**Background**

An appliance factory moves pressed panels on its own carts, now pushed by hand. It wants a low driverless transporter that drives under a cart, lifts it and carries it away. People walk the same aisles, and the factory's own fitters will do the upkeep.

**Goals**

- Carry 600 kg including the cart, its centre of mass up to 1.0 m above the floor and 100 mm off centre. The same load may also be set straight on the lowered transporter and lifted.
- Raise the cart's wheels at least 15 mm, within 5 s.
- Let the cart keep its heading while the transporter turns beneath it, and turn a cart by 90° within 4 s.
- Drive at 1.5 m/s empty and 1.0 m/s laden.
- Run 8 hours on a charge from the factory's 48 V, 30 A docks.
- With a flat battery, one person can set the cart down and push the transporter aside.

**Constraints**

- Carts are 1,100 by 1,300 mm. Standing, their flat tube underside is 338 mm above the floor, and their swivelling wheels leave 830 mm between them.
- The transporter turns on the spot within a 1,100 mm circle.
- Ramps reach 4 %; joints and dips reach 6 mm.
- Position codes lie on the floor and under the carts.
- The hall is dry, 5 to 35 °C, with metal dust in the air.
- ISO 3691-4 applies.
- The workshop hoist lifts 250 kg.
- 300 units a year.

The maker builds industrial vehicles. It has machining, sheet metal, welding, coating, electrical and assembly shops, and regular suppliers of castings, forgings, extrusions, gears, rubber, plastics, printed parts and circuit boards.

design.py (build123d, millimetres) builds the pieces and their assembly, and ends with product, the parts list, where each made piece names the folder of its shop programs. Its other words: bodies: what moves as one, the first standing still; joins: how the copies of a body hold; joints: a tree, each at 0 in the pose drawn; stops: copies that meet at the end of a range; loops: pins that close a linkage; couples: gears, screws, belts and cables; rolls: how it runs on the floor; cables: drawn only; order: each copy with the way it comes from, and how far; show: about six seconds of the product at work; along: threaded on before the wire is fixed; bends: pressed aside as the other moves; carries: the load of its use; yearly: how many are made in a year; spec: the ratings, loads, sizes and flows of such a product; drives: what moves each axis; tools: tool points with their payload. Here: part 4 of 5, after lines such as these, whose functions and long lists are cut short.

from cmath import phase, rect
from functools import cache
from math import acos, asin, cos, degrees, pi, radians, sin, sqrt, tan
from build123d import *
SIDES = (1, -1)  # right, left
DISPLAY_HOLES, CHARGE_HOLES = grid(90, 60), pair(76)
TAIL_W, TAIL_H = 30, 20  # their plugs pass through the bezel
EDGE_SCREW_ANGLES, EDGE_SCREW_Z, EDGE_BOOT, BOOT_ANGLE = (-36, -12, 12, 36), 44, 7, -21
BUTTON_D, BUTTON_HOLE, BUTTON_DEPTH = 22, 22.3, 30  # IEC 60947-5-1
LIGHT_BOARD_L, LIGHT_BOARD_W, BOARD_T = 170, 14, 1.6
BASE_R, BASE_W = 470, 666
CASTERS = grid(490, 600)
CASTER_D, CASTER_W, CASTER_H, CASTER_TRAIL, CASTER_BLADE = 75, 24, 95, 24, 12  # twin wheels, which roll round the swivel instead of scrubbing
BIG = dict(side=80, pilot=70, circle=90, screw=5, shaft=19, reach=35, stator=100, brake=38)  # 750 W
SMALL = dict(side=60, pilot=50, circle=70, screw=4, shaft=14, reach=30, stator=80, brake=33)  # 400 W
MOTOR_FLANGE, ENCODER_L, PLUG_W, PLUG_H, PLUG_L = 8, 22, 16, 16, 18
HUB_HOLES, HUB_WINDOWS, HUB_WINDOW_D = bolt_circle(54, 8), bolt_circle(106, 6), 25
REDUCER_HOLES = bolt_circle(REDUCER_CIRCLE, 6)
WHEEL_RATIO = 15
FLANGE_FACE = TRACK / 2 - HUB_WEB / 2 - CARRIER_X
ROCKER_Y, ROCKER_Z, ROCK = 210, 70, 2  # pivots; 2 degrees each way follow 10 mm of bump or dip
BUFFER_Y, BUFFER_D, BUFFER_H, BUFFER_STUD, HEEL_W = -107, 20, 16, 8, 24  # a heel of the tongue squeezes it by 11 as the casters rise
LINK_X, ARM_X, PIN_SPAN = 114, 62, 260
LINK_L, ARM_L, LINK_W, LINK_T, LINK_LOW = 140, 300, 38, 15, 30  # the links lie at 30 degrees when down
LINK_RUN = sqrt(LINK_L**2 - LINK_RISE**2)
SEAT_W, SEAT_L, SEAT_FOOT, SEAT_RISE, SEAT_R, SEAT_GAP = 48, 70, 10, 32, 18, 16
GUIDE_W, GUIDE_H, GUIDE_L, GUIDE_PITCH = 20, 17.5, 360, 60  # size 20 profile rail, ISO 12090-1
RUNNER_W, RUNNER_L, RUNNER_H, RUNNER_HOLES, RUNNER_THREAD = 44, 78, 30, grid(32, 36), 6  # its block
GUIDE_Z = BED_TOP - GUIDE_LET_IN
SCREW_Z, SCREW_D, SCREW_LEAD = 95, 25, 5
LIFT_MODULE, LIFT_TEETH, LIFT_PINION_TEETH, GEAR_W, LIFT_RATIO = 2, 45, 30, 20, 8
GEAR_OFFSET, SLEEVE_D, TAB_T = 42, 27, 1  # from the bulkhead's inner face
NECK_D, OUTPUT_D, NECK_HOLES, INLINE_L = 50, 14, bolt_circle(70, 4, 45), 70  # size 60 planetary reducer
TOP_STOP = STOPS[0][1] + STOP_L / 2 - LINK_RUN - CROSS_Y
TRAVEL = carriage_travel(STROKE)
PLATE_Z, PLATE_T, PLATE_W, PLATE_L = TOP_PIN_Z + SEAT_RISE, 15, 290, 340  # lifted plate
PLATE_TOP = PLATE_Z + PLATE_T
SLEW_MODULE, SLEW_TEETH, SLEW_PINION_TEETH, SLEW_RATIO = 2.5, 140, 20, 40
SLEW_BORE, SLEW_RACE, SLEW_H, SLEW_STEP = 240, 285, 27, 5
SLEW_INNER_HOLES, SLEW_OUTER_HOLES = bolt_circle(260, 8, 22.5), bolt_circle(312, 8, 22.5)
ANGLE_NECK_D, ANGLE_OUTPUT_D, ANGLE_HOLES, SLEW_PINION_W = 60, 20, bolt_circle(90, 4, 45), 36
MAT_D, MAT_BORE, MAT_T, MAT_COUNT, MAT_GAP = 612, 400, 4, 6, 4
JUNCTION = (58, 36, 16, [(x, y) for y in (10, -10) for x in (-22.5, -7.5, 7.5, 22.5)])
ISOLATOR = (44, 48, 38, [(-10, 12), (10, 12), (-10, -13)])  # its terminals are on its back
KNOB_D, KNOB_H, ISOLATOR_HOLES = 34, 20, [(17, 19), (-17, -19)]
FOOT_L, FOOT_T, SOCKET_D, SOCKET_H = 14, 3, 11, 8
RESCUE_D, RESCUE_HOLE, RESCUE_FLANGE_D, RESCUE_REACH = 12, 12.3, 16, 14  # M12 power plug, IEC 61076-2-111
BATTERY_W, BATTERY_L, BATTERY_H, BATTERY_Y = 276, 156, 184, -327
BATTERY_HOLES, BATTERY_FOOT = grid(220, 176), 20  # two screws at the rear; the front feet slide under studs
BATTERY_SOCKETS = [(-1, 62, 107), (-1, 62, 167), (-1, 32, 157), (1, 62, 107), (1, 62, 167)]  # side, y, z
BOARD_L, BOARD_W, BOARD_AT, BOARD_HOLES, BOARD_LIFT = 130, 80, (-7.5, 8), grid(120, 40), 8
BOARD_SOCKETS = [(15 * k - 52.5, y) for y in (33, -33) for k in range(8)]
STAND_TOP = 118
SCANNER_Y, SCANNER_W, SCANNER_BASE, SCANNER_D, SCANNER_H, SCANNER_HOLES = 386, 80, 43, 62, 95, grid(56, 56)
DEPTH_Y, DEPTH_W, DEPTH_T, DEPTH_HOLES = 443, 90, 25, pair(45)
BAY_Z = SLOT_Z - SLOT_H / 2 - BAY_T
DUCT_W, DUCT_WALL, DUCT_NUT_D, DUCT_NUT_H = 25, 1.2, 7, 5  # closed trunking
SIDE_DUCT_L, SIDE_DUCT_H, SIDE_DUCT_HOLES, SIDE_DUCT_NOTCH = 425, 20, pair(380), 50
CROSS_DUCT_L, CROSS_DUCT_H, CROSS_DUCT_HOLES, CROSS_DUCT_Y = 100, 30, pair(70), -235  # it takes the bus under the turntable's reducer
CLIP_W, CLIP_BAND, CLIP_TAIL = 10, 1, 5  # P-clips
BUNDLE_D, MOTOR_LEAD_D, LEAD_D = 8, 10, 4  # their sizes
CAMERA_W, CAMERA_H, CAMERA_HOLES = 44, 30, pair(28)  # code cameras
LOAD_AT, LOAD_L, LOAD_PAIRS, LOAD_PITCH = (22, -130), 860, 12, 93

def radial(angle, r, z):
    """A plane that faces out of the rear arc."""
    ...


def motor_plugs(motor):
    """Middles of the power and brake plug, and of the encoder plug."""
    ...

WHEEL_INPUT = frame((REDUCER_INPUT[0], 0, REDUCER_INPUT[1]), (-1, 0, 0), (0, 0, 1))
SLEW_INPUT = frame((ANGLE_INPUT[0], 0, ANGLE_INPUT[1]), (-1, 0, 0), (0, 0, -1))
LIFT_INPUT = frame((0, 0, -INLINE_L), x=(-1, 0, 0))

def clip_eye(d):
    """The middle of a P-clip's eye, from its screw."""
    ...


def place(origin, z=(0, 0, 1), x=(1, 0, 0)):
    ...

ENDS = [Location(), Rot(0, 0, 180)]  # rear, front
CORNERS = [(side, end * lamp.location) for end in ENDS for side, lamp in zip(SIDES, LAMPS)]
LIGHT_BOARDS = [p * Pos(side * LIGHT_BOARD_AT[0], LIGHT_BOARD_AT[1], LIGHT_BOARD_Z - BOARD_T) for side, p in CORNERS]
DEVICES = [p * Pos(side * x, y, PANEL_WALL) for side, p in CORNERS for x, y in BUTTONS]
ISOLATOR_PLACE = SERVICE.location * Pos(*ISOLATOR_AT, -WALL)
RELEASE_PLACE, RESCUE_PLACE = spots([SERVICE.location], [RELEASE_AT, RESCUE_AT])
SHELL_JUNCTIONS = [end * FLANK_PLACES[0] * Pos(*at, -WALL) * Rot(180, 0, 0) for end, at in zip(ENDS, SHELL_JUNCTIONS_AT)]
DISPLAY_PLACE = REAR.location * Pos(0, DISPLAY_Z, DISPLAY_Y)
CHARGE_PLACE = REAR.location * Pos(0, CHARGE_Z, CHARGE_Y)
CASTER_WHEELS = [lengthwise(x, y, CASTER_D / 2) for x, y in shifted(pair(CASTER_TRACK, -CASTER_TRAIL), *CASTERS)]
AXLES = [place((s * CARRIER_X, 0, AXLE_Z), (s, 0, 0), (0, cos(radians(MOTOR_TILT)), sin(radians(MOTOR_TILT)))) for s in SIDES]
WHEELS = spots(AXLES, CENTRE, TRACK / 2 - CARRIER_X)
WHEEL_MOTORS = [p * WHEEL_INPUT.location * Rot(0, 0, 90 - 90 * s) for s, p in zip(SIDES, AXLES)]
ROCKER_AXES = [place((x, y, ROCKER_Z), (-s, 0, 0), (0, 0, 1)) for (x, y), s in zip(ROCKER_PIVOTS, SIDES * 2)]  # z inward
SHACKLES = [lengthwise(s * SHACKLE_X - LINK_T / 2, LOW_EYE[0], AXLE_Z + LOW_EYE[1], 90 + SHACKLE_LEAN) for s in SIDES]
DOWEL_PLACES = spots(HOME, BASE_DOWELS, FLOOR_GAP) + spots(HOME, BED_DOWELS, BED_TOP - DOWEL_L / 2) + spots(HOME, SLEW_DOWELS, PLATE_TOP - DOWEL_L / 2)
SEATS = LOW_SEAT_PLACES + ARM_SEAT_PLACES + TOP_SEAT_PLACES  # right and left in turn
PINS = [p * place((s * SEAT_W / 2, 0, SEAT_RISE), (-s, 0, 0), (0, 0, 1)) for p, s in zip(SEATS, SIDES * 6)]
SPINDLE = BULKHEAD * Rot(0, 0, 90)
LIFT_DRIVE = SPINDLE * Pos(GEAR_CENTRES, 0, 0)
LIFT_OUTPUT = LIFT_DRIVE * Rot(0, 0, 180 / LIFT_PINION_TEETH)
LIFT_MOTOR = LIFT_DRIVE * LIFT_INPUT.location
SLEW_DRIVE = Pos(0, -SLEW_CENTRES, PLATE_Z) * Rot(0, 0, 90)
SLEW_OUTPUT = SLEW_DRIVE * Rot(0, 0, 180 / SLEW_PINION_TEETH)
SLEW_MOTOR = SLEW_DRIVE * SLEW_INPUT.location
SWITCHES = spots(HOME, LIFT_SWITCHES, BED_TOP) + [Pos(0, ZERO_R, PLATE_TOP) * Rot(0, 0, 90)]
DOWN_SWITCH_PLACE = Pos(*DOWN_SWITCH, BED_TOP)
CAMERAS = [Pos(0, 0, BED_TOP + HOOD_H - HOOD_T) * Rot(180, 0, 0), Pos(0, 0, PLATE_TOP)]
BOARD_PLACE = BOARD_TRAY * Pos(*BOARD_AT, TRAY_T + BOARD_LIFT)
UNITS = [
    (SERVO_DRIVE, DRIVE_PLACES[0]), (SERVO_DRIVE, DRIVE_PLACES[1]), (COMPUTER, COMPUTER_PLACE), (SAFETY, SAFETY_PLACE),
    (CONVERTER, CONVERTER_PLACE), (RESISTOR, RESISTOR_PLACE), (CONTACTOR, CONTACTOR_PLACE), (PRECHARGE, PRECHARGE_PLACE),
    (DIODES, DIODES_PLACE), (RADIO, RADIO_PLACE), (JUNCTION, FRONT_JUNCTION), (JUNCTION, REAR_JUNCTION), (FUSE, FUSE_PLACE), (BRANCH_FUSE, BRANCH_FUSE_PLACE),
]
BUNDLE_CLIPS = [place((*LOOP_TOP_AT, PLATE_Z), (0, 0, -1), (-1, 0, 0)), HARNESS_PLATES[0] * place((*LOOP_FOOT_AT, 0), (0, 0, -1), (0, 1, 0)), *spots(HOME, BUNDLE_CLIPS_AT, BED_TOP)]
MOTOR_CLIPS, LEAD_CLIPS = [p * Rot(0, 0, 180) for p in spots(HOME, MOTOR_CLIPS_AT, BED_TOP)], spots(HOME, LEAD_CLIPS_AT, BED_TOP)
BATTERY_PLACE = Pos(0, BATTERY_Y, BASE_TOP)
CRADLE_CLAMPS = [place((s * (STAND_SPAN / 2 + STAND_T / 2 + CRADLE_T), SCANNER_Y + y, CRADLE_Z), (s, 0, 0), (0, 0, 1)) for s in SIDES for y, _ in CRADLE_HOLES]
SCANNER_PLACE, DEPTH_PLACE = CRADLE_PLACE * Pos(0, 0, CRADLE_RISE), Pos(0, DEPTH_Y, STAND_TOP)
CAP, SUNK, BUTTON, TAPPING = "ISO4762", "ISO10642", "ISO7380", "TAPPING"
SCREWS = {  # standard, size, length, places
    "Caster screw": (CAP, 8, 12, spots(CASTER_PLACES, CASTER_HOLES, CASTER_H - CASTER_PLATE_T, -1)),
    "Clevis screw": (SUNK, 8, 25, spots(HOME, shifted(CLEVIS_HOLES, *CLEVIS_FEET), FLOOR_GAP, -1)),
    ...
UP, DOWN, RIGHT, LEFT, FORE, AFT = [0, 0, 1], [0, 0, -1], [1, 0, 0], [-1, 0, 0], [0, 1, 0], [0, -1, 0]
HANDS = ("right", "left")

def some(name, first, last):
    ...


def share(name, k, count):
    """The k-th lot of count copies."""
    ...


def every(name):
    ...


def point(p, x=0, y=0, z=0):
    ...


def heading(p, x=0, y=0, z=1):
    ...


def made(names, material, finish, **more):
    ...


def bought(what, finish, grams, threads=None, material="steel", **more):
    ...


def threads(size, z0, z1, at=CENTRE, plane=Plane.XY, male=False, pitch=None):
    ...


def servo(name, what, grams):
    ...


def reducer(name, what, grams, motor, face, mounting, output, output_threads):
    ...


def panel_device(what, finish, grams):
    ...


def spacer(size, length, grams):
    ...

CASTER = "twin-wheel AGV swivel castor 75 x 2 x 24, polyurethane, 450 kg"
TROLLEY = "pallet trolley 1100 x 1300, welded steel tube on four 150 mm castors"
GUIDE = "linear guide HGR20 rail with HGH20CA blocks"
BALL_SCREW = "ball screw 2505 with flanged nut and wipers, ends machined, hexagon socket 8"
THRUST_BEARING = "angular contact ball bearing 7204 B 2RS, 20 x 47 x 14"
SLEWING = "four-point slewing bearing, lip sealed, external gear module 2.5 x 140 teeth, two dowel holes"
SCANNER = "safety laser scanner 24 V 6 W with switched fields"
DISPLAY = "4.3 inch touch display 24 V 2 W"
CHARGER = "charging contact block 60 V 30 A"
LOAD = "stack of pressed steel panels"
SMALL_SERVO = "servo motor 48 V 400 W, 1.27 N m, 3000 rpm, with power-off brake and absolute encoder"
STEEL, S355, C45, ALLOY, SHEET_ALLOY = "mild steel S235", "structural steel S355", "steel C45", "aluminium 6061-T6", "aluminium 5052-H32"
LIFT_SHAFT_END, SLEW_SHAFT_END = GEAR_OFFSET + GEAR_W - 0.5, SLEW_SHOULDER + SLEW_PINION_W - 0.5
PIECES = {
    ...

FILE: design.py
    **made(["Side wall", "Edge rail", "Caster seat", "Scanner stand"], STEEL, "#1e1f21 paint"),
    **made(["Lift base", "Hinge plate"], S355, "zinc steel"),
    **made(["Gusset", "Bearing cap", "Stop block", "Switch flag", "Camera bracket", "Scanner cradle"], STEEL, "zinc steel"),
    **made(["Battery stud", "Cover post", "Tray post", "Arm rest", "Gear sleeve"], "free-cutting steel 11SMnPb30", "zinc steel"),
    **made(["Cross plate", "Push link", "Swing arm", "Shackle"], C45, "blackened steel"),
    **made(["Hinge seat"], "cast steel", "blackened steel"),
    **made(["Pivot pin", "Rocker pin", "Shackle pin", "Lift gear", "Lift pinion", "Turntable pinion"], "alloy steel 42CrMo4", "steel"),
    **made(["Tyre"], "TPU", "#2a2624 plastic"),  # polyurethane of 93 Shore A
    **made(["Service cup"], "PA12", "black plastic"),
    **made(["Wheel hub", "Rocker clevis", "Bulkhead", "Tail housing", "Lifted plate", "Deck ring", "Power tray", "Board tray"], ALLOY, "aluminium"),
    **made(["Deck"], ALLOY, "#26272a paint"),
    **made(["Deck mat"], "rubber NBR", "black rubber"),
    **made(["Harness plate"], SHEET_ALLOY, "aluminium"),
    **made(["Scanner bay"], SHEET_ALLOY, "black paint"),
    **made(["Rear shell", "Front shell"], "ABS", "#707175 paint"),
    **made(["Wheel cover"], "ABS", "#3c3d40 plastic"),
    **made(["Top cover"], "ABS", "#2a2b2e plastic"),
    **made(["Deck skirt", "Gear guard", "Right button panel", "Left button panel", "Rear bezel", "Front bezel"], "ABS", "black plastic"),
    **made(["Right lens", "Left lens"], "PC", "#7dffa0 plastic"),
    **made(["Deck window"], "acrylic", "clear"),
    **made(["Control board", "Light board"], "FR4", "green"),
    **servo("Wheel", "servo motor 48 V 750 W, 2.4 N m, 3000 rpm, with power-off brake and 17 bit encoder with a safe sin/cos track", (1900, 750, 650, 100)),
    **servo("Lift", SMALL_SERVO, (900, 350, 380, 70)),
    **servo("Turntable", SMALL_SERVO, (900, 350, 380, 70)),
    **reducer("Wheel", "right-angle planetary reducer 15:1, size 90, sealed flange output", (3200, 300, 1500), BIG, WHEEL_INPUT,
              threads(6, 0, -13, REDUCER_HOLES), "Wheel flange", threads(6, FLANGE_FACE, FLANGE_FACE - 16, HUB_HOLES)),
    **reducer("Lift", "planetary reducer 8:1, size 60", (700, 100, 350), SMALL, LIFT_INPUT,
              threads(5, 0, -13, NECK_HOLES), "Lift output shaft", threads(5, LIFT_SHAFT_END, LIFT_SHAFT_END - 13)),
    **reducer("Turntable", "right-angle planetary reducer 40:1, size 80, 110 N m, output bearings for 2500 N radial", (3300, 150, 1250), SMALL, SLEW_INPUT,
              threads(6, 0, -13, ANGLE_HOLES), "Turntable output shaft", threads(5, SLEW_SHAFT_END, SLEW_SHAFT_END - 13)),
    "Caster plate": bought(CASTER, "zinc steel", 380),
    "Caster fork": bought(CASTER, "zinc steel", 420),
    "Caster wheel": bought(CASTER, "#2a2624 plastic", 280, material="polyurethane"),
    "Rocker bush": bought("oil-free flanged wrapped bush ISO 3547 20 x 23 x 21.5", "bronze", 19, material="bronze"),
    "Rocker buffer": bought("cellular polyurethane buffer 20 x 16 on a steel M6 stud, 120 N at 8 mm, 400 N at 11 mm", "#c9a24a plastic", 8,
                            threads(6, 0, -BUFFER_STUD, male=True), "foam"),
    "Dowel": {"bought": "ISO2338 8x16"},
    "Linear rail": bought(GUIDE, "steel", 800),
    "Rail block": bought(GUIDE, "steel", 300, threads(5, RUNNER_H, RUNNER_H - RUNNER_THREAD, RUNNER_HOLES)),
    "Ball screw": bought(BALL_SCREW, "steel", 900, threads(17, GEAR_OFFSET + GEAR_W - 1, GEAR_OFFSET + GEAR_W + 8, male=True, pitch=1)),
    "Ball nut": bought(BALL_SCREW, "steel", 380),
    "Lock nut": bought("shaft lock nut KM3, M17 x 1", "steel", 13, threads(17, 0, 5, pitch=1)),
    "Tab washer": bought("tab washer DIN 5406 MB3", "steel", 2),
    "Thrust bearing inner": bought(THRUST_BEARING, "steel", 35),
    "Thrust bearing outer": bought(THRUST_BEARING, "steel", 75),
    "Tail bearing inner": {"bought": "BEARING 6202"},
    "Tail bearing outer": {"bought": "BEARING 6202"},
    "Gear key": bought("parallel key DIN 6885 A 6 x 6 x 16", "steel", 4),
    "Pinion key": bought("parallel key DIN 6885 A 5 x 5 x 16", "steel", 3),
    "Turntable key": bought("parallel key DIN 6885 A 6 x 6 x 32", "steel", 9),
    "End washer": bought("shaft end washer 5.3 x 28 x 2", "zinc steel", 9),
    "Circlip": bought("circlip DIN 471 20 x 1.2", "blackened steel", 2, material="spring steel"),
    "Tail circlip": bought("circlip DIN 471 15 x 1", "blackened steel", 1, material="spring steel"),
    "Pivot bush": bought("oil-free wrapped bush ISO 3547 20 x 23 x 15", "bronze", 11, material="bronze"),
    "Slot switch": bought("optical slot sensor 5 V, 5 mm slot", "black plastic", 8, material="plastic"),
    "Down switch": bought("inductive safety sensor 24 V, two outputs, 4 mm range", "#e8c21a plastic", 20, material="plastic"),
    "Slewing inner ring": bought(SLEWING, "blackened steel", 4100),
    "Slewing gear ring": bought(SLEWING, "steel", 6400, threads(8, SLEW_STEP + SLEW_H, SLEW_STEP, SLEW_OUTER_HOLES)),
    "Battery": bought("LiFePO4 battery pack 48 V 30 Ah with BMS protection, shunt, thermistor, key input, fused charge port and hand charger socket", "#30455e paint", 17000),
    "Main fuse": bought("bolt-down fuse 58 V 80 A in its holder", "black plastic", 70, material="plastic"),
    "Branch fuse": bought("blade fuse 58 V 7.5 A in its holder", "black plastic", 20, material="plastic"),
    "Side duct": bought("PVC trunking 25 x 20 with clip-on lid, cut, notched, with two M4 rivet nuts", "#8d9094 plastic", 62, threads(4, 0, DUCT_NUT_H, SIDE_DUCT_HOLES), "PVC"),

    "Cross duct": bought("PVC trunking 25 x 30 with clip-on lid, cut, with two M4 rivet nuts", "#8d9094 plastic", 20, threads(4, 0, DUCT_NUT_H, CROSS_DUCT_HOLES), "PVC"),
    **{name: bought(f"nylon P-clip {d} mm for an M4 screw", "black plastic", 1, material="PA6")
       for name, d in (("Bundle clip", BUNDLE_D), ("Motor lead clip", MOTOR_LEAD_D), ("Lead clip", LEAD_D))},
    "Grommet": bought("rubber grommet for a 36 hole in 15 plate", "black rubber", 6, material="rubber"),
    "Isolator": bought("lockable battery isolator switch 48 V 150 A, panel mounting", "#b02a20 plastic", 160, threads(4, 0, -9, ISOLATOR_HOLES), "plastic"),
    "Contactor": bought("DC contactor 48 V 100 A with mirror contact, 24 V coil with suppressor", "black plastic", 350, material="plastic"),
    "Precharge relay": bought("precharge relay 48 V with 22 ohm 25 W resistor, 24 V coil", "black plastic", 70, material="plastic"),
    "Braking resistor": bought("aluminium-housed braking resistor 3.3 ohm, 1.5 kJ a stop", "aluminium", 80, material="aluminium"),
    "Frame junction": bought("harness junction box, 24-pole socket to seven plugs", "black plastic", 50, material="plastic"),
    "Shell junction": bought("harness junction box, seven plugs to a 24-pole lead", "black plastic", 50, material="ABS"),
    "Converter": bought("DC-DC converter 48 V to 24 V 150 W, fused outputs", "aluminium", 220, material="aluminium"),
    "Diode module": bought("redundancy diode module 24 V 10 A, two fused inputs, two outputs", "black plastic", 60, material="plastic"),
    "Servo drive": bought("two-axis servo driver 48 V, 20 A rated and 60 A peak an axis, 24 V logic and brake supply, brake release input, chopper, SS1, STO, CANopen", "black paint", 550, material="aluminium"),
    "Computer": bought("fanless navigation computer with inertial sensor, 24 V 20 W", "aluminium", 600, material="aluminium"),
    "Safety controller": bought("two-channel safety controller 24 V 3 W with speed monitor for two encoders", "#e8c21a plastic", 280, material="plastic"),
    "Radio": bought("5G and Wi-Fi radio module 24 V 4 W", "black paint", 130, material="aluminium"),
    "Board spacer": spacer(3, BOARD_LIFT, 2),
    "Bay spacer": spacer(4, BAY_Z - STAND_TOP, 19),
    "Code camera": bought("code reading camera with ring light 24 V 3 W", "black paint", 130, threads(4, 0, 9, CAMERA_HOLES), "aluminium"),
    "Scanner": bought(SCANNER, "#e8c21a paint", 600, threads(4, 0, 9, SCANNER_HOLES), "aluminium"),
    "Scanner head": bought(SCANNER, "#3a1410 plastic", 200, material="plastic"),
    "Cradle washer": {"bought": "ISO7089 M5"},
    "Depth camera": bought("depth camera 5 V 2 W, USB", "aluminium", 75, threads(4, 0, 9, DEPTH_HOLES), "aluminium"),
    "Contact edge": bought("clip-on safety contact edge 27 x 16, vulcanised to shape with switching R50 corners and end caps", "black rubber", 280, material="rubber"),
    "Edge strip": bought("aluminium carrier strip for a contact edge, bent and drilled", "aluminium", 105, material="aluminium"),
    "Port cap": bought("rubber blanking plug for a 56 hole", "#7c7d81 plastic", 25, material="rubber"),
    "Display": bought(DISPLAY, "black plastic", 160, threads(4, 0, 9, DISPLAY_HOLES), "plastic"),
    "Display glass": bought(DISPLAY, "#39434a plastic", 20, material="glass"),
    "Charging block": bought(CHARGER, "black plastic", 130, threads(4, 0, 9, CHARGE_HOLES), "plastic"),
    "Plus contact": bought(CHARGER, "nickel", 20, material="copper"),
    "Minus contact": bought(CHARGER, "nickel", 20, material="copper"),
    "Power button": panel_device("lit push button switch 22 mm, amber, 5 V", "#ffb070 plastic", 35),
    "Reset button": panel_device("push button switch 22 mm, reset", "stainless steel", 35),
    "Brake release button": panel_device("twin push button switch 22 mm, brake release for wheels or lift, three contacts", "stainless steel", 35),
    "Rescue socket": bought("M12 panel power inlet socket 24 V 12 A, keyed", "nickel", 15, threads(RESCUE_D, 0, -RESCUE_REACH, male=True, pitch=1), "brass"),
    "Socket nut": bought("panel nut M12 x 1", "nickel", 2, threads(RESCUE_D, 0, -3, pitch=1), "brass"),
    "Key switch": panel_device("key switch 22 mm", "#34383a plastic", 50),
    "Antenna": panel_device("panel antenna 5G and Wi-Fi, 22 mm", "black plastic", 30),
    "Stop button": panel_device("emergency stop button 22 mm, 40 mm head, two NC contacts", "#d01c14 plastic", 60),
    "Panel nut": bought("panel nut M22 x 1", "zinc steel", 6, threads(BUTTON_D, 0, -3, pitch=1)),
    # Cart, pallet and load belong to the works that uses the robot, and are not bought by its maker
    "Cart": bought(TROLLEY, "#1f3f8f paint", 32000, prop=True),
    "Cart fork": bought(TROLLEY, "zinc steel", 1500, prop=True),
    "Cart tyre": bought(TROLLEY, "#5e3226 plastic", 450, material="polyurethane", prop=True),
    "Pallet": bought("plastic pallet 1000 x 1000", "#1f6fc0 plastic", 12000, material="HDPE", prop=True),
    "Slip sheet": bought("card slip sheet 920 x 920", "#b9b4a4 paint", 500, material="card", prop=True),
    "Narrow load panel": bought(LOAD, "#55564e paint", 5500, prop=True),
    "Wide load panel": bought(LOAD, "#a5a493 paint", 6500, prop=True),
    **{name: {"bought": f"{standard} {'M' * (standard != TAPPING)}{size}x{length}", "finish": "blackened steel"} for name, (standard, size, length, _) in SCREWS.items()},
}


def pivots(first, last):
    return [copy for name in ("Hinge seat", "Pivot pin", "Circlip") for copy in some(name, first, last)]


def seat_dowels(*seats):
    return [f"Dowel-{len(DOWEL_PLACES) + 2 * k - n}" for k in seats for n in (1, 0)]


def motor_case(name, k=1):
    return [f"{name} {part}-{k}" for part in ("motor", "brake", "encoder")]


def rotor(name, k=1):
    return [f"{name} rotor-{k}", f"{name} reducer input-{k}"]


def rocker_parts(k):
    """The rocker over the k-th caster, with all that is fast to it."""
    return [ROCKER_WEBS[k - 1], f"Rocker boss-{k}", *share("Rocker bush", k, 2), ROCKER_STUDS[k - 1], f"Circlip-{16 + int(ROCKER_STUDS[k - 1][-1])}",
            f"Caster seat-{k}", f"Caster plate-{k}", *share("Caster screw", k, 4)]


ROCKER_BODIES = [f"{hand} {part}" for part in ("rocker", "drive") for hand in HANDS]
ROCKER_WEBS, ROCKER_STUDS = some("Rear rocker", 1, 2) + some("Carrier", 1, 2), [f"Shackle pin-{k}" for k in (2, 4, 1, 3)]
DOWELS_IN = {"Base plate-1": some("Dowel", 1, 10), "Lift base-1": some("Dowel", 11, 15), "Slewing inner ring-1": some("Dowel", 16, 17),
             "Lifted plate-1": seat_dowels(*range(7, 13)), "Hinge plate-1": seat_dowels(1, 3), "Hinge plate-2": seat_dowels(2, 4), "Bulkhead-1": seat_dowels(5, 6)}
BARS = some("Push link", 1, 4) + some("Swing arm", 1, 2)
BAR_BODIES = [f"{end} {hand} link" for end in ("rear", "front") for hand in HANDS] + [f"{hand} arm" for hand in HANDS]
BUSHED = BARS + some("Shackle", 1, 2)
CART_PARTS = ["Cart-1", *some("Cart fork", 1, 4), *some("Cart tyre", 1, 4)]
LOAD_PANELS = some("Narrow load panel", 1, LOAD_PAIRS + 1) + some("Wide load panel", 1, LOAD_PAIRS)

BODIES = {
    "frame": ["Base plate-1"],
    "carriage": [*some("Rail block", 1, 4), *some("Hinge plate", 1, 2), "Cross plate-1", "Ball nut-1", *pivots(1, 4), *seat_dowels(1, 2, 3, 4), "Switch flag-1", *some("Flag screw", 1, 2),
                 *every("Rail block screw"), *every("Cross plate screw"), *every("Nut screw"), *every("Lower seat screw")],
    "lift screw": ["Ball screw-1", *some("Thrust bearing inner", 1, 2), "Tail bearing inner-1", "Gear sleeve-1", "Lift gear-1", "Gear key-1",
                   "Tab washer-1", "Lock nut-1", "Tail circlip-1"],
    "lift pinion": ["Lift output shaft-1", "Lift pinion-1", "Pinion key-1", "End washer-1", "Pinion screw-1"],
    "lift rotor": rotor("Lift"),
    **{body: [bar, *share("Pivot bush", k, 2)] for k, (body, bar) in enumerate(zip(BAR_BODIES, BARS), 1)},
    "platform": ["Lifted plate-1", *pivots(7, 12), *every("Upper seat screw"), "Slewing inner ring-1", *every("Slewing ring screw"), "Turntable reducer-1",
                 *motor_case("Turntable"), *every("Turntable reducer screw"), *every("Turntable motor screw"), "Slot switch-3", *some("Switch screw", 5, 6),
                 "Code camera-2", *every("Deck camera screw"), "Grommet-1", "Bundle clip-1", "Clip screw-1", *DOWELS_IN["Lifted plate-1"], *DOWELS_IN["Slewing inner ring-1"]],
    "turntable pinion": ["Turntable output shaft-1", "Turntable pinion-1", "Turntable key-1", "End washer-2", "Pinion screw-2"],
    "turntable rotor": rotor("Turntable"),
    # The cart rides on the deck only until its wheels stand, CART_GAP down; the deck then sinks on without it
    "deck": ["Deck-1", "Slewing gear ring-1", "Deck ring-1", "Deck skirt-1", "Deck window-1", *some("Deck mat", 1, MAT_COUNT), *every("Deck screw"), *every("Skirt screw"),
             "Switch flag-2", *some("Flag screw", 3, 4), *CART_PARTS, "Pallet-1", "Slip sheet-1", *LOAD_PANELS],
}
for k, hand in enumerate(HANDS, 1):
    BODIES[f"{hand} drive"] = [*rocker_parts(k + 2), f"Wheel reducer-{k}", *motor_case("Wheel", k), *share("Wheel reducer screw", k, 6), *share("Wheel motor screw", k, 4)]
    BODIES[f"{hand} rocker"] = rocker_parts(k)
    BODIES[f"{hand} shackle"] = [f"Shackle-{k}", *share("Pivot bush", len(BARS) + k, 2)]
    BODIES[f"{hand} wheel"] = [f"Wheel flange-{k}", f"Wheel hub-{k}", f"Tyre-{k}", *share("Wheel screw", k, 8)]
    BODIES[f"{hand} rotor"] = rotor("Wheel", k)
for k in range(1, 5):
    BODIES[f"caster swivel {k}"] = [f"Caster fork-{k}"]
for k in range(1, 9):
    BODIES[f"caster wheel {k}"] = [f"Caster wheel-{k}"]

WELDED = some("Long rib", 1, 2) + some("Cross rib", 1, 4) + some("Side wall", 1, 2) + some("Edge rail", 1, 2)
JOINS = [
    *[[copy, "Base plate-1", "weld"] for copy in WELDED],  # MAG stitch fillets
    *[[copy, f"Long rib-{k}", "weld"] for k in (1, 2) for copy in share("Cross rib", k, 2)],
    *[[f"{part}-{k}", web, "weld"] for k, web in enumerate(ROCKER_WEBS, 1) for part in ("Rocker boss", "Caster seat")],  # MAG fillets on both sides
    *[[stud, web, "press"] for stud, web in zip(ROCKER_STUDS, ROCKER_WEBS)],
    *[[bush, f"Rocker boss-{k}", "press"] for k in range(1, 5) for bush in share("Rocker bush", k, 2)],
    *[[copy, plate, "press"] for plate, dowels in DOWELS_IN.items() for copy in dowels],
    *[[f"Tyre-{k}", f"Wheel hub-{k}", "overmould"] for k in (1, 2)],
    *[[bush, bar, "press"] for k, bar in enumerate(BUSHED, 1) for bush in share("Pivot bush", k, 2)],
    *[[f"Circlip-{k}", pin, "snap"] for k, pin in enumerate(some("Pivot pin", 1, 12) + some("Rocker pin", 1, 4) + some("Shackle pin", 1, 4), 1)],
    *[[f"Contact edge-{k}", f"Edge strip-{k}", "snap"] for k in (1, 2)],
    ["Port cap-1", "Rear shell-1", "press"],
    *[[f"{pole} contact-1", "Charging block-1", "press"] for pole in ("Plus", "Minus")],  # they come fixed in the bought block
    ["Tail circlip-1", "Ball screw-1", "snap"],
    *[[copy, "Deck-1", "glue"] for copy in some("Deck mat", 1, MAT_COUNT) + ["Deck window-1"]],
    *[[f"{hand} {part}-{k}", f"{end} shell-1", "glue"] for k, end in ((1, "Rear"), (2, "Front")) for hand in ("Right", "Left") for part in ("button panel", "lens")],
    *[[copy, f"{end} shell-1", "glue"] for k, end in ((1, "Rear"), (2, "Front")) for copy in (f"{end} bezel-1", f"Shell junction-{k}")],
    *[["Cart-1", mat, "rests"] for mat in some("Deck mat", 1, MAT_COUNT)],
    ["Pallet-1", "Cart-1", "rests"],
    ["Slip sheet-1", "Pallet-1", "rests"],
    ["Narrow load panel-1", "Slip sheet-1", "rests"],
]


def hinge(body, on, p, name=None, **more):
    return {"name": name or body, "type": "hinge", "on": on, "moves": body, "at": point(p), "axis": heading(p), **more}


PIVOT_AXES = [place(point(p, z=SEAT_RISE), RIGHT, FORE) for p in SEATS]
JOINTS = [
    *[hinge(f"{hand} drive", "frame", p, f"{hand} suspension", axis=LEFT, range=[-ROCK, ROCK]) for hand, p in zip(HANDS, ROCKER_AXES[2:])],
    *[hinge(f"{hand} rocker", "frame", p, axis=RIGHT) for hand, p in zip(HANDS, ROCKER_AXES)],
    *[hinge(f"{hand} shackle", f"{hand} drive", p * Pos(0, 0, LINK_T / 2)) for hand, p in zip(HANDS, SHACKLES)],
    *[hinge(f"{hand} wheel", f"{hand} drive", p, axis=LEFT) for hand, p in zip(HANDS, WHEELS)],
    *[hinge(f"{hand} rotor", f"{hand} drive", p) for hand, p in zip(HANDS, WHEEL_MOTORS)],
    {"name": "lift", "type": "slide", "on": "frame", "moves": "carriage", "at": [LINK_X, LINK_RUN, GUIDE_Z + GUIDE_H], "axis": FORE, "range": [TOP_STOP, TRAVEL]},  # the deck sinks by STROKE
    hinge("lift screw", "frame", SPINDLE),
    hinge("lift pinion", "frame", LIFT_DRIVE),
    hinge("lift rotor", "frame", LIFT_MOTOR),
    *[hinge(body, "carriage" if "link" in body else "frame", p) for body, p in zip(BAR_BODIES, PIVOT_AXES)],
    hinge("platform", BAR_BODIES[0], PIVOT_AXES[6]),
    hinge("deck", "platform", Pos(0, 0, PLATE_TOP + SLEW_H / 2), "turntable"),
    hinge("turntable pinion", "platform", SLEW_DRIVE),
    hinge("turntable rotor", "platform", SLEW_MOTOR),
    *[hinge(f"caster swivel {k}", body, Pos(x, y, CASTER_H - 12)) for k, (body, (x, y)) in enumerate(zip(ROCKER_BODIES, CASTERS), 1)],
    *[hinge(f"caster wheel {k}", f"caster swivel {(k + 1) // 2}", p, axis=LEFT) for k, p in enumerate(CASTER_WHEELS, 1)],
]

COUPLES = [
    *[{"follows": f"{hand} rotor", "drive": f"{hand} wheel", "ratio": s * WHEEL_RATIO, "between": [f"Wheel reducer input-{k}", f"Wheel flange-{k}"], "unit": True}
      for k, (s, hand) in enumerate(zip(SIDES, HANDS), 1)],
    {"follows": "lift screw", "drive": "lift", "ratio": -360 / SCREW_LEAD, "between": ["Ball screw-1", "Ball nut-1"], "unit": True},
    {"follows": "lift pinion", "drive": "lift screw", "ratio": -LIFT_TEETH / LIFT_PINION_TEETH, "between": ["Lift pinion-1", "Lift gear-1"]},
    {"follows": "lift rotor", "drive": "lift pinion", "ratio": LIFT_RATIO, "between": ["Lift reducer input-1", "Lift output shaft-1"], "unit": True},
    {"follows": "turntable pinion", "drive": "turntable", "ratio": -SLEW_TEETH / SLEW_PINION_TEETH, "between": ["Turntable pinion-1", "Slewing gear ring-1"]},
    {"follows": "turntable rotor", "drive": "turntable pinion", "ratio": SLEW_RATIO, "between": ["Turntable reducer input-1", "Turntable output shaft-1"], "unit": True},
]


# ---- Order of assembly


def put(what, way=None, travel=60):
    step = {"put": [what] if isinstance(what, str) else what}
    return {**step, "from": way, "travel": travel} if way else step


def group(name, *steps):
    return {"group": name, "steps": list(steps)}


def drive_in(name, first=1, last=None, clear=5):
    """Steps for these screws, one for each direction that they come from."""
    _, _, length, places = SCREWS[name]
    ways = {}
    for k in range(first, (last or len(places)) + 1):
        ways.setdefault(tuple(round(v, 5) for v in heading(places[k - 1])), []).append(f"{name}-{k}")
    return [put(names, list(way), length + clear) for way, names in ways.items()]


def gearmotor_steps(name, output, p, k=1):
    return [
        put([f"{name} reducer-{k}", f"{name} reducer input-{k}", f"{output}-{k}"]),
        put([*motor_case(name, k), f"{name} rotor-{k}"], heading(p, z=-1)),
        *drive_in(f"{name} motor screw", 4 * k - 3, 4 * k),
    ]


def rocker_steps(k):
    """A rocker is welded, bushed, and pinned into its clevis."""
    body, inward, out = ROCKER_BODIES[k - 1], heading(ROCKER_AXES[k - 1]), heading(ROCKER_AXES[k - 1], z=-1)
    return group(
        body, put(ROCKER_WEBS[k - 1]), put(f"Rocker boss-{k}", out), put(f"Caster seat-{k}", DOWN, 90),
        put(f"Rocker bush-{2 * k - 1}", inward, 25), put(f"Rocker bush-{2 * k}", out, 25), put(ROCKER_STUDS[k - 1], out, 40),
        put([f"Caster plate-{k}", f"Caster fork-{k}", *share("Caster wheel", k, 2)], DOWN, 90), *drive_in("Caster screw", 4 * k - 3, 4 * k, CASTER_H),
        put(f"Rocker clevis-{k}", DOWN), put(f"Rocker pin-{k}", out, 110), put(f"Circlip-{12 + k}", inward, 6))


def bogie_steps(k):
    """One side's two rockers with its drive go into the frame as one."""
    hand, out, inward = HANDS[k - 1], heading(AXLES[k - 1]), heading(AXLES[k - 1], z=-1)
    return [
        rocker_steps(k), rocker_steps(k + 2),
        group(f"{hand} shackle", put(f"Shackle-{k}"), put(share("Pivot bush", len(BARS) + k, 2), RIGHT, 20)),
        group(f"{hand} gearmotor", *gearmotor_steps("Wheel", "Wheel flange", WHEEL_MOTORS[k - 1], k)),
        group(f"{hand} wheel", put(f"Wheel hub-{k}"), {"put": [f"Tyre-{k}"], "in_place": "poured"}),  # moulded onto the fluted, roughened and primed rim
        group(f"{hand} bogie", put(f"@{hand} drive"), put(f"@{hand} rocker", AFT), put(f"@{hand} shackle", inward), put(some("Circlip", 15 + 2 * k, 16 + 2 * k), inward, 6),
              put(f"@{hand} gearmotor", inward, 110), *drive_in("Wheel reducer screw", 6 * k - 5, 6 * k),
              put(f"@{hand} wheel", out), *drive_in("Wheel screw", 8 * k - 7, 8 * k)),
        put(f"@{hand} bogie", UP, 250),
    ]


def pin_steps(first, last):
    """Pins go in from outside, their circlips from inside."""
    return [step for k in range(first, last + 1) for step in (put(f"Pivot pin-{k}", heading(PINS[k - 1], z=-1), 56), put(f"Circlip-{k}", heading(PINS[k - 1]), 6))]


def shell_steps(k, end):
    """A shell with its bezel, lights, panels and buttons."""
    devices = (["Power button-1", "Reset button-1"], ["Key switch-1", "Stop button-3"], ["Antenna-1", "Stop button-1"], ["Antenna-2", "Stop button-2"])
    steps = [put(f"{end} shell-1"), put(f"{end} bezel-1", heading(ENDS[k - 1], 0, 1, 0)), put(f"Shell junction-{k}", heading(SHELL_JUNCTIONS[k - 1]))]
    for n, hand in ((2 * k - 1, "Right"), (2 * k, "Left")):
        out, inward = heading(CORNERS[n - 1][1]), heading(CORNERS[n - 1][1], z=-1)
        steps += [put(f"{hand} button panel-{k}", inward), put(f"{hand} lens-{k}", inward), put(f"Light board-{n}", inward), *drive_in("Light screw", 2 * n - 1, 2 * n),
                  put(devices[n - 1], out), put(share("Panel nut", n, 2), inward)]
    return steps


LIFT_STEPS = [
    *[group(body, put(bar), put(share("Pivot bush", k, 2), RIGHT, 20)) for k, (body, bar) in enumerate(zip(BAR_BODIES, BARS), 1)],
    group("screw", put(["Ball screw-1", "Ball nut-1"]), put("Cross plate-1", AFT, 80), put(["Tail bearing inner-1", "Tail bearing outer-1"], AFT),
          put("Tail circlip-1", AFT, 6), put("Tail housing-1", AFT, 30)),
    group("bulkhead", put("Bulkhead-1"), *[put([f"Thrust bearing inner-{k}", f"Thrust bearing outer-{k}"], AFT) for k in (2, 1)],
          put("Bearing cap-1", AFT), *drive_in("Cap screw"), put(seat_dowels(5, 6), AFT), put(some("Hinge seat", 5, 6), AFT), *drive_in("Arm seat screw"),
          put(some("Gusset", 1, 2), AFT), *drive_in("Gusset screw")),
    group("lift gearmotor", *gearmotor_steps("Lift", "Lift output shaft", LIFT_MOTOR)),
    group("turntable gearmotor", *gearmotor_steps("Turntable", "Turntable output shaft", SLEW_MOTOR)),
    group("floor camera", put("Camera bracket-1"), put("Code camera-1", DOWN), *drive_in("Floor camera screw")),
    group("slewing bearing", put(["Slewing inner ring-1", "Slewing gear ring-1"]), put(DOWELS_IN["Slewing inner ring-1"], DOWN)),
    group("platform", put("Lifted plate-1"), put("Grommet-1", UP, 20), put("Bundle clip-1", DOWN), *drive_in("Clip screw", 1, 1),
          put(seat_dowels(*range(7, 13)), DOWN), put(some("Hinge seat", 7, 12), DOWN), *drive_in("Upper seat screw"),
          put(["Code camera-2", "Slot switch-3"], UP), *drive_in("Deck camera screw"), *drive_in("Switch screw", 5, 6),
          put("@turntable gearmotor", DOWN), *drive_in("Turntable reducer screw"),
          put("@slewing bearing", UP), *drive_in("Slewing ring screw"),
          put("Turntable key-1", heading(SLEW_OUTPUT, 1, 0, 0), 6), put("Turntable pinion-1", UP), put("End washer-2", UP), *drive_in("Pinion screw", 2, 2)),
    group("lift", put("Lift base-1"), put(some("Linear rail", 1, 2), UP), *drive_in("Rail screw"),
          put(some("Dowel", 11, 12), UP), put(some("Stop block", 1, 2), UP), *drive_in("Stop screw"), put("Down switch-1", UP), *drive_in("Switch screw", 7, 8),
          put([*some("Bundle clip", 3, 4), "Motor lead clip-1", *some("Lead clip", 1, 3)], UP), *drive_in("Clip screw", 3),
          put(["Rail block-1", "Rail block-3"], FORE, 370), put(["Rail block-2", "Rail block-4"], FORE, 170),
          put(some("Hinge plate", 1, 2), UP), *drive_in("Rail block screw"), put(seat_dowels(1, 2, 3, 4), UP), put(some("Hinge seat", 1, 4), UP), *drive_in("Lower seat screw"),
          put(some("Slot switch", 1, 2), UP), *drive_in("Switch screw", 1, 4), put("Switch flag-1", UP), *drive_in("Flag screw", 1, 2),
          put("@screw", UP, 100), put("@bulkhead", FORE, 150), put(some("Dowel", 13, 15), DOWN, 25),
          put(some("Arm rest", 1, 2), UP), *drive_in("Upright screw"),
          *drive_in("Cross plate screw"), *drive_in("Nut screw"),  # the nut last, next to the tail bearing, where the screw sets its height and side
          put("@floor camera", UP), *drive_in("Bracket screw"),
          *[put(f"@{body}", UP) for body in BAR_BODIES], *pin_steps(1, 6),
          {"put": ["@lift gearmotor"], "path": [[0, -65, 0], [0, 0, 150]]}, *drive_in("Lift reducer screw"),
          put("Gear sleeve-1", FORE), put("Gear key-1", UP, 8), put("Lift gear-1", FORE), put("Tab washer-1", FORE), put("Lock nut-1", FORE),
          put("Pinion key-1", heading(LIFT_OUTPUT, 1, 0, 0), 8), put("Lift pinion-1", FORE), put("End washer-1", FORE), *drive_in("Pinion screw", 1, 1),
          put("Gear guard-1", FORE), *drive_in("Guard screw"),
          put("@platform", UP, 120), *pin_steps(7, 12)),
    put("@lift", UP, 250), *drive_in("Lift base screw"),
]

ORDER = [
    put("Base plate-1"), put(WELDED[:2], UP), put(WELDED[2:6], UP), put(WELDED[6:], UP), put(DOWELS_IN["Base plate-1"], UP), put(some("Rocker buffer", 1, 2), UP),
    put(some("Harness plate", 1, 2), UP), *drive_in("Harness plate screw"), put("Radio-1", RIGHT), put("Frame junction-2", LEFT), put("Bundle clip-2", LEFT), *drive_in("Clip screw", 2, 2),
    put([*some("Servo drive", 1, 2), "Computer-1", "Safety controller-1", "Converter-1", "Braking resistor-1", "Contactor-1", "Precharge relay-1", "Diode module-1"], UP, 200),
    *drive_in("Unit screw", 1, 22), put("Cross duct-1", UP), *drive_in("Cross duct screw"),
    *bogie_steps(1), *bogie_steps(2), *drive_in("Clevis screw"),
    put(some("Tray post", 1, 6), UP, 130), *drive_in("Post screw", 9), put(["Board tray-1", "Power tray-1"], UP), *drive_in("Tray screw"),
    put(["Frame junction-1", "Main fuse-1", "Branch fuse-1"], UP), *drive_in("Unit screw", 23),
    group("service cup", put("Service cup-1"), put("Brake release button-1", LEFT), put("Panel nut-9", RIGHT), put("Rescue socket-1", LEFT), put("Socket nut-1", RIGHT),
          put("Isolator-1", RIGHT), *drive_in("Cup screw", 1, 2)),
    put("@service cup", UP), *drive_in("Cup screw", 3),
    put(some("Board spacer", 1, 4), UP), put("Control board-1", UP), *drive_in("Board screw"),
    *LIFT_STEPS,
    group("scanner", put("Scanner cradle-1"), put(["Scanner-1", "Scanner head-1"], UP), *drive_in("Sensor screw", 1, 4)),
    *[group(f"cradle screw {k}", put(f"Cradle screw-{k}"), put(f"Cradle washer-{k}", heading(p, z=-1), 15)) for k, p in enumerate(CRADLE_CLAMPS, 1)],  # captive washers
    group("sensors", put("Scanner stand-1"), put(some("Bay spacer", 1, 4), UP), put("@scanner", UP, 110),
          *[put(f"@cradle screw {k}", heading(p), 15) for k, p in enumerate(CRADLE_CLAMPS, 1)], put("Depth camera-1", UP), *drive_in("Sensor screw", 5)),
    put("@sensors", UP, 200), *drive_in("Stand screw"), put("Scanner bay-1", UP), *drive_in("Bay screw"),
    put(some("Side duct", 1, 2), AFT, 700), *drive_in("Side duct screw"),  # they slide out again before the lift is drawn
    put(some("Battery stud", 1, 2), UP), *drive_in("Stud screw"),
    put(some("Cover post", 1, 8), UP, 240), *drive_in("Post screw", 1, 8),
    put("Edge strip-1", AFT), put("Edge strip-2", FORE), *drive_in("Edge screw"), put("Contact edge-1", AFT), put("Contact edge-2", FORE),
    group("deck", put("Deck-1"), put(["Deck skirt-1", "Deck window-1"], DOWN), *drive_in("Skirt screw"), put("Switch flag-2", DOWN), *drive_in("Flag screw", 3, 4), put(some("Deck mat", 1, MAT_COUNT), UP)),
    put("Deck ring-1", UP), put("@deck", UP, 100), *drive_in("Deck screw"),
    # Battery, shells and covers go on, and come off, with the deck in place.
    {"put": ["Battery-1"], "path": [[0, -BATTERY_FOOT, 0], [0, 0, 25], [0, -280, 0]]}, *drive_in("Battery screw"),
    group("rear shell", *shell_steps(1, "Rear"), put(["Display-1", "Display glass-1"], AFT), put(["Charging block-1", "Plus contact-1", "Minus contact-1"], AFT), *drive_in("Bezel screw"),
          put("Port cap-1", AFT)),
    group("front shell", *shell_steps(2, "Front")),
    put("@rear shell", AFT, 480), put("@front shell", FORE, 480), *drive_in("Sill screw"),
    put("Wheel cover-1", RIGHT), put("Wheel cover-2", LEFT), *drive_in("Wheel cover screw"),
    put("Top cover-1", AFT, 330), put("Top cover-2", FORE, 330), *drive_in("Top cover screw"),
    put(CART_PARTS, UP, 400), put("Pallet-1", UP), put("Slip sheet-1", UP), put(LOAD_PANELS, UP),
]


# ---- Harness


def socket(p, x=0, y=0, z=0, way=UP, body="frame"):
    return [body, point(p, x, y, z), heading(p, *way)]


def via(x, y, z, way, body="frame"):
    """A point on a slack loop."""
    return [body, [x, y, z], way]


def clipped(clips, d, way, x=0, z=0, body="frame"):
    """Through the eyes of P-clips, x and z off their middles."""
    return [via(*(Vector(point(p, *clip_eye(d))) + (x, 0, z) + Vector(way) * s * CLIP_W / 2), way, body) for p in clips for s in (-1, 1)]


def platform_loop(x):
    """From the clip under the lifted plate in a rolling bend to the clip over the right duct's notch."""
    return clipped(BUNDLE_CLIPS[:1], BUNDLE_D, AFT, x, body="platform") + clipped(BUNDLE_CLIPS[1:2], BUNDLE_D, FORE, x)


def motor_sockets(motor, p, body, way):
    return [socket(p, *(Vector(plug) + Vector(way) * PLUG_L / 2), way, body) for plug in motor_plugs(motor)]


def lead(kind, start, end, *corners):
    """A cable from a socket (or a socket and its slack loop) round corners to another socket."""
    d, radius, finish = kind
    through = [start] if isinstance(start[0], str) else list(start)
    line = [Vector(through[-1][1]), *map(Vector, corners), Vector(end[1])]
    for before, corner, after in zip(line, line[1:], line[2:]):
        come, go = (corner - before).normalized(), (after - corner).normalized()
        leg = radius * tan(radians(come.get_angle(go)) / 2)
        for at, way in ((corner - come * leg, come), (corner + go * leg, go)):
            if (at - Vector(through[-1][1])).dot(way) > 3 and (at - line[-1]).length > 3:
                through.append(["frame", list(at), list(way)])
    return {"d": d, "finish": finish, "through": [*through, [end[0], end[1], list((line[-1] - line[-2]).normalized())]]}


# Diameter, bend radius and sheath
PLUS, MINUS = (6, 20, "#b02018 plastic"), (6, 20, "black rubber")  # 10 mm2
THIN_PLUS, THIN_MINUS = (3, 10, "#b02018 plastic"), (3, 10, "black rubber")  # 1.5 mm2
WHEEL_LEAD, MOTOR_LEAD = (12, 40, "#e07818 plastic"), (10, 35, "#e07818 plastic")  # screened, 4 x 2.5 and 4 x 1.5 mm2, with the brake pair
CHARGE_LEAD, TRUNK = (11, 35, "black rubber"), (9, 30, "#77797c plastic")  # 2 x 4 mm2; 24 x 0.25 mm2
ENCODER_LEAD, FEED = (4, 15, "#2f8f4a plastic"), (6, 20, "#77797c plastic")  # screened pairs; 2 x 0.75 mm2
DATA, SIGNAL = (4, 15, "#3a5f9f plastic"), (3, 10, "#77797c plastic")  # two to eight cores each

right_drive, left_drive, computer, safety, converter, resistor, contactor, precharge, diodes, radio, front_junction, rear_junction, fuse, branch_fuse, rear_shell, front_shell = (
    [socket(p, x, y, unit[2] + SOCKET_H) for x, y in unit[3]] for unit, p in UNITS + [(JUNCTION, p) for p in SHELL_JUNCTIONS])
battery = [socket(BATTERY_PLACE, side * (BATTERY_W / 2 + 3), y, z, [side, 0, 0]) for side, y, z in BATTERY_SOCKETS]
isolator = [socket(ISOLATOR_PLACE, x, y, -ISOLATOR[2] - SOCKET_H, DOWN) for x, y in ISOLATOR[3]]
board = [socket(BOARD_PLACE, x, y, BOARD_T + 6) for x, y in BOARD_SOCKETS]
lights = [socket(p, z=-6, way=DOWN) for p in LIGHT_BOARDS]
devices = [socket(p, z=-BUTTON_DEPTH, way=DOWN) for p in DEVICES]
brake_release, release_signal = (socket(RELEASE_PLACE, x, 4, -BUTTON_DEPTH, DOWN) for x in (-4, 4))
rescue = socket(RESCUE_PLACE, z=-RESCUE_REACH, way=DOWN)
edges_in = [socket(end * radial(BOOT_ANGLE, BASE_R, EDGE_SCREW_Z).location, z=-EDGE_BOOT, way=DOWN) for end in ENDS]
scanner = [socket(SCANNER_PLACE, s * (SCANNER_W / 2 + SOCKET_H), 0, 20, [s, 0, 0]) for s in SIDES]
depth_camera = socket(DEPTH_PLACE, DEPTH_W / 2, 0, DEPTH_T / 2, RIGHT)
display, charger = socket(DISPLAY_PLACE, TAIL_W / 2, 0, -9, RIGHT), socket(CHARGE_PLACE, -TAIL_W / 2, 0, -12, LEFT)
floor_camera, deck_camera = (socket(p, 0, CAMERA_W / 2 + 4, 20, FORE, body) for p, body in zip(CAMERAS, ("frame", "platform")))
top_switch, bottom_switch, zero_switch = (socket(p, -6, -6, 12, AFT, body) for p, body in zip(SWITCHES, ("frame", "frame", "platform")))
down_switch = socket(DOWN_SWITCH_PLACE, 8, 0, 7, RIGHT)
lift_motor = motor_sockets(SMALL, LIFT_MOTOR, "frame", DOWN)

# Slack loops to what moves
right_motor, left_motor = ([[plug, via(round(plug[1][0], -1), 40, 195, AFT)] for plug in motor_sockets(BIG, p, f"{hand} drive", UP)] for hand, p in zip(HANDS, WHEEL_MOTORS))
SAFE_PLUG = Vector(motor_plugs(BIG)[0][0], *motor_plugs(BIG)[1][1:]) - Vector(0, 0, PLUG_L / 2)
right_track, left_track = ([socket(p, *SAFE_PLUG, DOWN, f"{hand} drive"), via(s * 220, 300, 235, FORE)] for s, hand, p in zip(SIDES, HANDS, WHEEL_MOTORS))
turntable_motor = [[plug, via(*end[1][:2], 80, DOWN)] for plug, end in zip(motor_sockets(SMALL, SLEW_MOTOR, "platform", UP), (right_drive[11], right_drive[0]))]
deck_camera = [deck_camera, via(15, 41, PLATE_TOP + 20, RIGHT, "platform"), via(62, 41, PLATE_TOP + 15, RIGHT, "platform"), via(77, 41, PLATE_TOP, DOWN, "platform"),
               via(77, 41, PLATE_Z, DOWN, "platform"), via(92, 41, PLATE_Z - 15, RIGHT, "platform"), *platform_loop(-1.5), via(145, 65, 160, FORE)]
zero_switch = [zero_switch, via(40, 80, PLATE_TOP + 12, [1, -1, 0], "platform"), via(68, 55, PLATE_TOP + 12, [1, -1, 0], "platform"), via(77, 46, PLATE_TOP, DOWN, "platform"),
               via(77, 46, PLATE_Z, DOWN, "platform"), via(92, 46, PLATE_Z - 15, RIGHT, "platform"), *platform_loop(2), via(147, 65, 179, FORE), via(143.5, 75, 169.5, [-7, 0, -19]), via(140, 65, 160, AFT)]

# Runs clipped to the lift base, under all that moves
floor_camera = [floor_camera, via(20, -48, 70, [3, -1, -1]), *clipped(BUNDLE_CLIPS[3:], BUNDLE_D, AFT, -2), via(55, -110, 50, AFT)]
top_switch = [top_switch, *clipped(BUNDLE_CLIPS[3:], BUNDLE_D, AFT, 1.5, 1.5), via(60, -110, 55, AFT)]
bottom_switch = [bottom_switch, via(75, 15, 48, AFT), via(67, -8, 48, [-1, -3, 0]), *clipped(BUNDLE_CLIPS[2:], BUNDLE_D, AFT, 1.5, -1.5), via(65, -110, 50, AFT)]
down_switch = [down_switch, via(-20, 170, 49, FORE), *clipped(LEAD_CLIPS[1:], LEAD_D, FORE)]
lift_power = [lift_motor[0], via(-43, 24, 142, DOWN), via(-43, 20, 100, [0, -1, -4]), *clipped(MOTOR_CLIPS, MOTOR_LEAD_D, AFT)]
lift_encoder = [lift_motor[1], via(-43, 36, 142, DOWN), via(-42, 33, 95, DOWN), via(-34, 0, 55, AFT), via(-34, -20, 55, AFT), *clipped(LEAD_CLIPS[:1], LEAD_D, AFT)]

CABLES = [
    # Supply
    lead(PLUS, battery[1], fuse[1], (-200, -265, 200), (-200, -265, 240), (-200, -220, 240)),
    lead(PLUS, fuse[0], isolator[0], (-240, -220, 250), (-200, -220, 250), (-200, -275, 250), (-200, -275, 210)),
    lead(PLUS, isolator[1], contactor[0], (-185, -295, 210), (-185, -85, 210)),
    lead(PLUS, contactor[1], left_drive[7], (-215, -85, 115), (-215, -160, 115), (-110, -180, 100)),
    lead(PLUS, left_drive[5], right_drive[5], (-70, -180, 100), (-70, -230, 100), (-70, -230, 55), (70, -230, 55), (70, -230, 100), (70, -180, 100)),
    lead(MINUS, battery[0], left_drive[10], (-160, -265, 140), (-160, -195, 140), (-90, -195, 140), (-90, -155, 140)),
    lead(MINUS, left_drive[6], right_drive[6], (-90, -180, 100), (-90, -240, 100), (-90, -240, 55), (90, -240, 55), (90, -240, 100), (90, -180, 100)),
    lead(CHARGE_LEAD, charger, battery[2], (-55, -425, 105), (-55, -425, 223), (-180, -365, 223), (-180, -295, 190)),
    lead(THIN_PLUS, isolator[2], branch_fuse[2], (-210, -275, 185), (-210, -275, 205), (-210, -335, 205)),
    lead(THIN_PLUS, branch_fuse[0], precharge[0], (-240, -335, 200), (-215, -335, 200), (-215, -195, 200), (-215, -195, 100), (-215, -115, 100)),
    lead(THIN_PLUS, precharge[2], contactor[3], (-185, -115, 105), (-185, -85, 105), (-215, -85, 105), (-215, -65, 105)),
    lead(THIN_PLUS, branch_fuse[1], converter[6], (-225, -335, 197), (-225, -270, 197), (-145, -270, 197), (-145, -270, 80), (-145, -220, 80), (-90, -220, 80), (-90, -220, 40), (-90, -240, 40), (90, -240, 40), (90, -220, 40), (90, -220, 95), (200, -220, 95), (200, -75, 95)),
    lead(THIN_MINUS, battery[3], converter[1], (200, -265, 140), (200, -60, 140)),
    lead(FEED, converter[3], diodes[0], (180, -90, 90), (175, -143, 90)),

    lead(FEED, rescue, diodes[3], (-220, -245, 215), (-220, -185, 215), (-220, -185, 115), (-105, -185, 115), (-105, -240, 115), (-105, -240, 45), (100, -240, 45), (100, -240, 90), (100, -185, 90), (220, -185, 90), (220, -145, 90)),
    lead(FEED, diodes[1], right_drive[7], (190, -145, 90), (190, -185, 90), (190, -185, 130), (190, -225, 130), (110, -225, 130), (110, -180, 130)),
    lead(FEED, diodes[2], left_drive[9], (205, -145, 90), (130, -145, 90), (130, -145, 45), (130, -230, 45), (-110, -230, 45), (-110, -230, 110), (-70, -230, 110), (-70, -155, 110)),
    lead(FEED, resistor[0], right_drive[1], (200, -115, 100), (160, -135, 100), (105, -140, 100), (70, -155, 100)),
    lead(DATA, converter[0], safety[13], (180, -60, 145), (180, -165, 145), (145, -165, 145), (145, 340, 145), (145, 340, 110), (-100, 340, 110), (-100, 380, 110)),
    lead(DATA, converter[5], computer[0], (220, -90, 85), (185, -90, 85), (185, -165, 85), (140, -165, 85), (140, -165, 145), (140, 335, 145), (140, 335, 175), (105, 335, 175)),
    lead(DATA, converter[2], board[0], (220, -60, 100), (220, -195, 100), (220, -195, 195), (185, -195, 195), (185, -260, 195)),
    # Motors, brakes and encoders
    lead(MOTOR_LEAD, turntable_motor[0], right_drive[11]),
    lead(ENCODER_LEAD, turntable_motor[1], right_drive[0]),
    lead(WHEEL_LEAD, right_motor[0], right_drive[3], (190, -75, 195), (190, -75, 115), (190, -155, 115), (110, -155, 115)),
    lead(ENCODER_LEAD, right_motor[1], right_drive[2], (210, -155, 195), (210, -155, 125), (90, -155, 125)),
    lead(WHEEL_LEAD, left_motor[0], left_drive[3], (-210, -190, 195), (-210, -190, 115), (-110, -205, 115)),
    lead(ENCODER_LEAD, left_motor[1], left_drive[2], (-190, -235, 195), (-155, -235, 195), (-155, -235, 90), (-90, -235, 90), (-90, -205, 90)),
    lead(MOTOR_LEAD, lift_power, left_drive[11], (-60, -100, 50), (-60, -100, 120), (-110, -155, 120)),
    lead(ENCODER_LEAD, lift_encoder, left_drive[8], (-40, -125, 47), (-40, -125, 90), (-50, -155, 90)),
    lead(SIGNAL, brake_release, left_drive[1], (-165, -240, 190), (-165, -240, 125), (-165, -205, 125), (-110, -205, 125), (-110, -205, 95), (-70, -205, 95)),
    lead(SIGNAL, release_signal, board[11], (-140, -245, 190), (-140, -245, 220), (-140, -280, 220), (230, -280, 220), (230, -280, 190), (230, -325, 190)),
    # Stop circuit
    lead(DATA, front_junction[1], safety[0], (-195, 290, 180), (-195, 335, 180), (-130, 335, 180)),
    lead(DATA, rear_junction[0], safety[8], (195, -210, 205), (140, -210, 205), (140, -210, 155), (140, 310, 155), (100, 310, 155), (100, 310, 115), (100, 340, 115), (-115, 340, 115), (-115, 380, 115)),
    lead(SIGNAL, edges_in[0], safety[5], (-159, -415, 45), (-140, -410, 45), (-140, -245, 45), (-140, -245, 145), (-140, 315, 145), (-140, 315, 105), (-115, 315, 105), (-115, 335, 105)),
    lead(SIGNAL, edges_in[1], safety[10], (160, 415, 45), (70, 415, 45), (70, 335, 45), (-55, 335, 45), (-55, 335, 105), (-100, 335, 105)),
    lead(DATA, scanner[1], safety[14], (-100, 385, 145)),
    lead(ENCODER_LEAD, right_track, safety[3], (220, 315, 235), (220, 315, 180), (220, 345, 180), (-130, 345, 180), (-130, 380, 180)),
    lead(ENCODER_LEAD, left_track, safety[2], (-220, 330, 235), (-220, 330, 175), (-220, 365, 175), (-130, 365, 175)),
    lead(SIGNAL, down_switch, safety[11], (-20, 255, 47), (-45, 255, 47), (-45, 255, 145), (-100, 255, 145), (-100, 300, 145), (-100, 300, 105), (-100, 350, 105)),
    lead(SIGNAL, safety[7], contactor[2], (-115, 365, 110), (-115, 310, 110), (-145, 310, 110), (-145, 310, 160), (-145, -160, 160), (-165, -160, 160), (-165, -65, 160), (-185, -65, 160)),
    lead(SIGNAL, safety[1], precharge[1], (-130, 350, 105), (-170, 350, 105), (-170, 350, 145), (-170, 310, 145), (-145, 310, 145), (-145, -160, 145), (-200, -160, 145), (-200, -115, 145)),
    lead(DATA, safety[6], left_drive[4], (-115, 350, 110), (-165, 350, 110), (-165, 350, 145), (-135, 350, 145), (-135, -245, 145), (-135, -245, 95), (-50, -245, 95), (-50, -180, 95)),
    lead(DATA, left_drive[0], right_drive[8], (-50, -205, 90), (-50, -235, 90), (-80, -235, 90), (-80, -235, 50), (80, -235, 50), (80, -235, 90), (50, -235, 90), (50, -205, 90)),
    # Computer
    lead(DATA, scanner[0], computer[1], (105, 385, 145), (105, 355, 145)),
    lead(DATA, depth_camera, computer[3], (105, 445, 130), (105, 395, 130)),
    lead(DATA, floor_camera, computer[2], (55, -135, 50), (135, -135, 50), (135, -165, 50), (135, -165, 145), (135, 375, 145), (105, 375, 145)),
    lead(DATA, deck_camera, computer[5], (145, 355, 160), (175, 355, 160), (175, 355, 120), (125, 355, 120)),
    lead(DATA, computer[6], safety[9], (125, 375, 130), (125, 340, 130), (-115, 340, 130), (-115, 395, 130)),
    lead(DATA, radio[0], computer[7], (200, 280, 165), (200, 395, 165), (125, 395, 165)),
    lead(DATA, computer[4], board[2], (125, 335, 120), (125, 305, 120), (95, 305, 120), (95, 305, 150), (135, 305, 150), (135, -205, 150), (135, -205, 210), (215, -205, 210), (215, -260, 210)),
    # Control board
    lead(DATA, right_drive[4], board[1], (50, -180, 95), (105, -180, 95), (105, -180, 140), (200, -180, 140), (200, -180, 200), (200, -260, 200)),
    lead(SIGNAL, top_switch, board[3], (60, -130, 55), (140, -130, 55), (140, -240, 55), (140, -240, 190), (230, -240, 190), (230, -260, 190)),
    lead(SIGNAL, bottom_switch, board[4], (65, -130, 50), (140, -130, 50), (140, -280, 50), (140, -280, 190), (245, -280, 190), (245, -260, 190)),
    lead(SIGNAL, zero_switch, board[5], (140, -180, 160), (185, -180, 160), (185, -180, 190), (185, -235, 190), (260, -235, 190), (260, -260, 190)),
    lead(DATA, front_junction[5], board[6], (-190, 270, 180), (-190, 270, 215), (-190, 310, 215), (135, 310, 215), (135, 310, 160), (135, -185, 160), (230, -185, 160), (230, -185, 195), (230, -260, 195), (275, -260, 195)),
    lead(DATA, front_junction[0], board[7], (-190, 290, 160), (-190, 290, 125), (-190, 340, 125), (90, 340, 125), (90, 305, 125), (90, 305, 155), (135, 305, 155), (135, -200, 155), (135, -200, 210), (220, -200, 210), (220, -260, 210), (290, -260, 210)),
    lead(SIGNAL, battery[4], board[8], (185, -265, 200), (185, -325, 200)),
    lead(DATA, rear_junction[7], board[9], (240, -230, 205), (200, -230, 205), (200, -325, 205)),
    lead(SIGNAL, safety[12], board[10], (-100, 365, 105), (-80, 365, 105), (-80, 340, 105), (95, 340, 105), (95, 315, 105), (95, 315, 150), (140, 315, 150), (140, -240, 150), (165, -240, 150), (165, -285, 150), (165, -285, 190), (215, -285, 190), (215, -325, 190)),
    lead(SIGNAL, rear_junction[1], board[12], (210, -210, 210), (210, -325, 210), (210, -325, 190), (245, -325, 190)),
    lead(SIGNAL, rear_junction[6], board[13], (225, -230, 200), (200, -230, 200), (200, -230, 220), (200, -275, 220), (260, -275, 220), (260, -275, 190), (260, -325, 190)),
    lead(DATA, rear_junction[5], board[14], (210, -230, 205), (210, -325, 205), (275, -325, 205)),
    lead(DATA, rear_junction[4], board[15], (195, -230, 210), (195, -325, 210), (290, -325, 210)),
    # Rear shell: its loom comes away with it, once trunk and charge lead are unplugged in the hatch
    lead(TRUNK, rear_shell[2], rear_junction[3], (240, -270, 220), (240, -210, 220)),
    lead(SIGNAL, devices[0], rear_shell[4], (160, -375, 140), (205, -375, 140), (205, -375, 185), (265, -375, 185), (265, -375, 240), (265, -300, 240)),
    lead(SIGNAL, devices[1], rear_shell[5], (210, -350, 140), (290, -350, 140), (290, -350, 245), (290, -285, 245)),
    lead(SIGNAL, devices[2], rear_shell[6], (-150, -355, 140), (-150, -355, 260), (270, -355, 260), (270, -290, 260), (270, -290, 240), (270, -270, 240)),
    lead(SIGNAL, devices[3], rear_shell[7], (-210, -350, 140), (-290, -350, 140), (-290, -350, 260), (265, -350, 260), (265, -290, 260), (265, -290, 225), (285, -290, 225), (285, -290, 245), (285, -255, 245)),
    lead(DATA, lights[0], rear_shell[0], (205, -370, 75), (255, -370, 75), (255, -370, 220), (255, -300, 220)),
    lead(DATA, lights[1], rear_shell[1], (-210, -380, 75), (-210, -380, 230), (-210, -345, 230), (-210, -345, 260), (260, -345, 260), (260, -285, 260), (260, -285, 220)),
    lead(DATA, display, rear_shell[3], (60, -440, 200), (60, -440, 260), (60, -360, 260), (285, -360, 260), (285, -255, 260), (285, -255, 225)),
    # Front shell: likewise, with trunk and antenna leads
    lead(TRUNK, front_shell[6], front_junction[4], (-190, 270, 160)),
    lead(SIGNAL, devices[5], front_shell[5], (-210, 350, 140), (-210, 285, 140), (-210, 285, 160)),
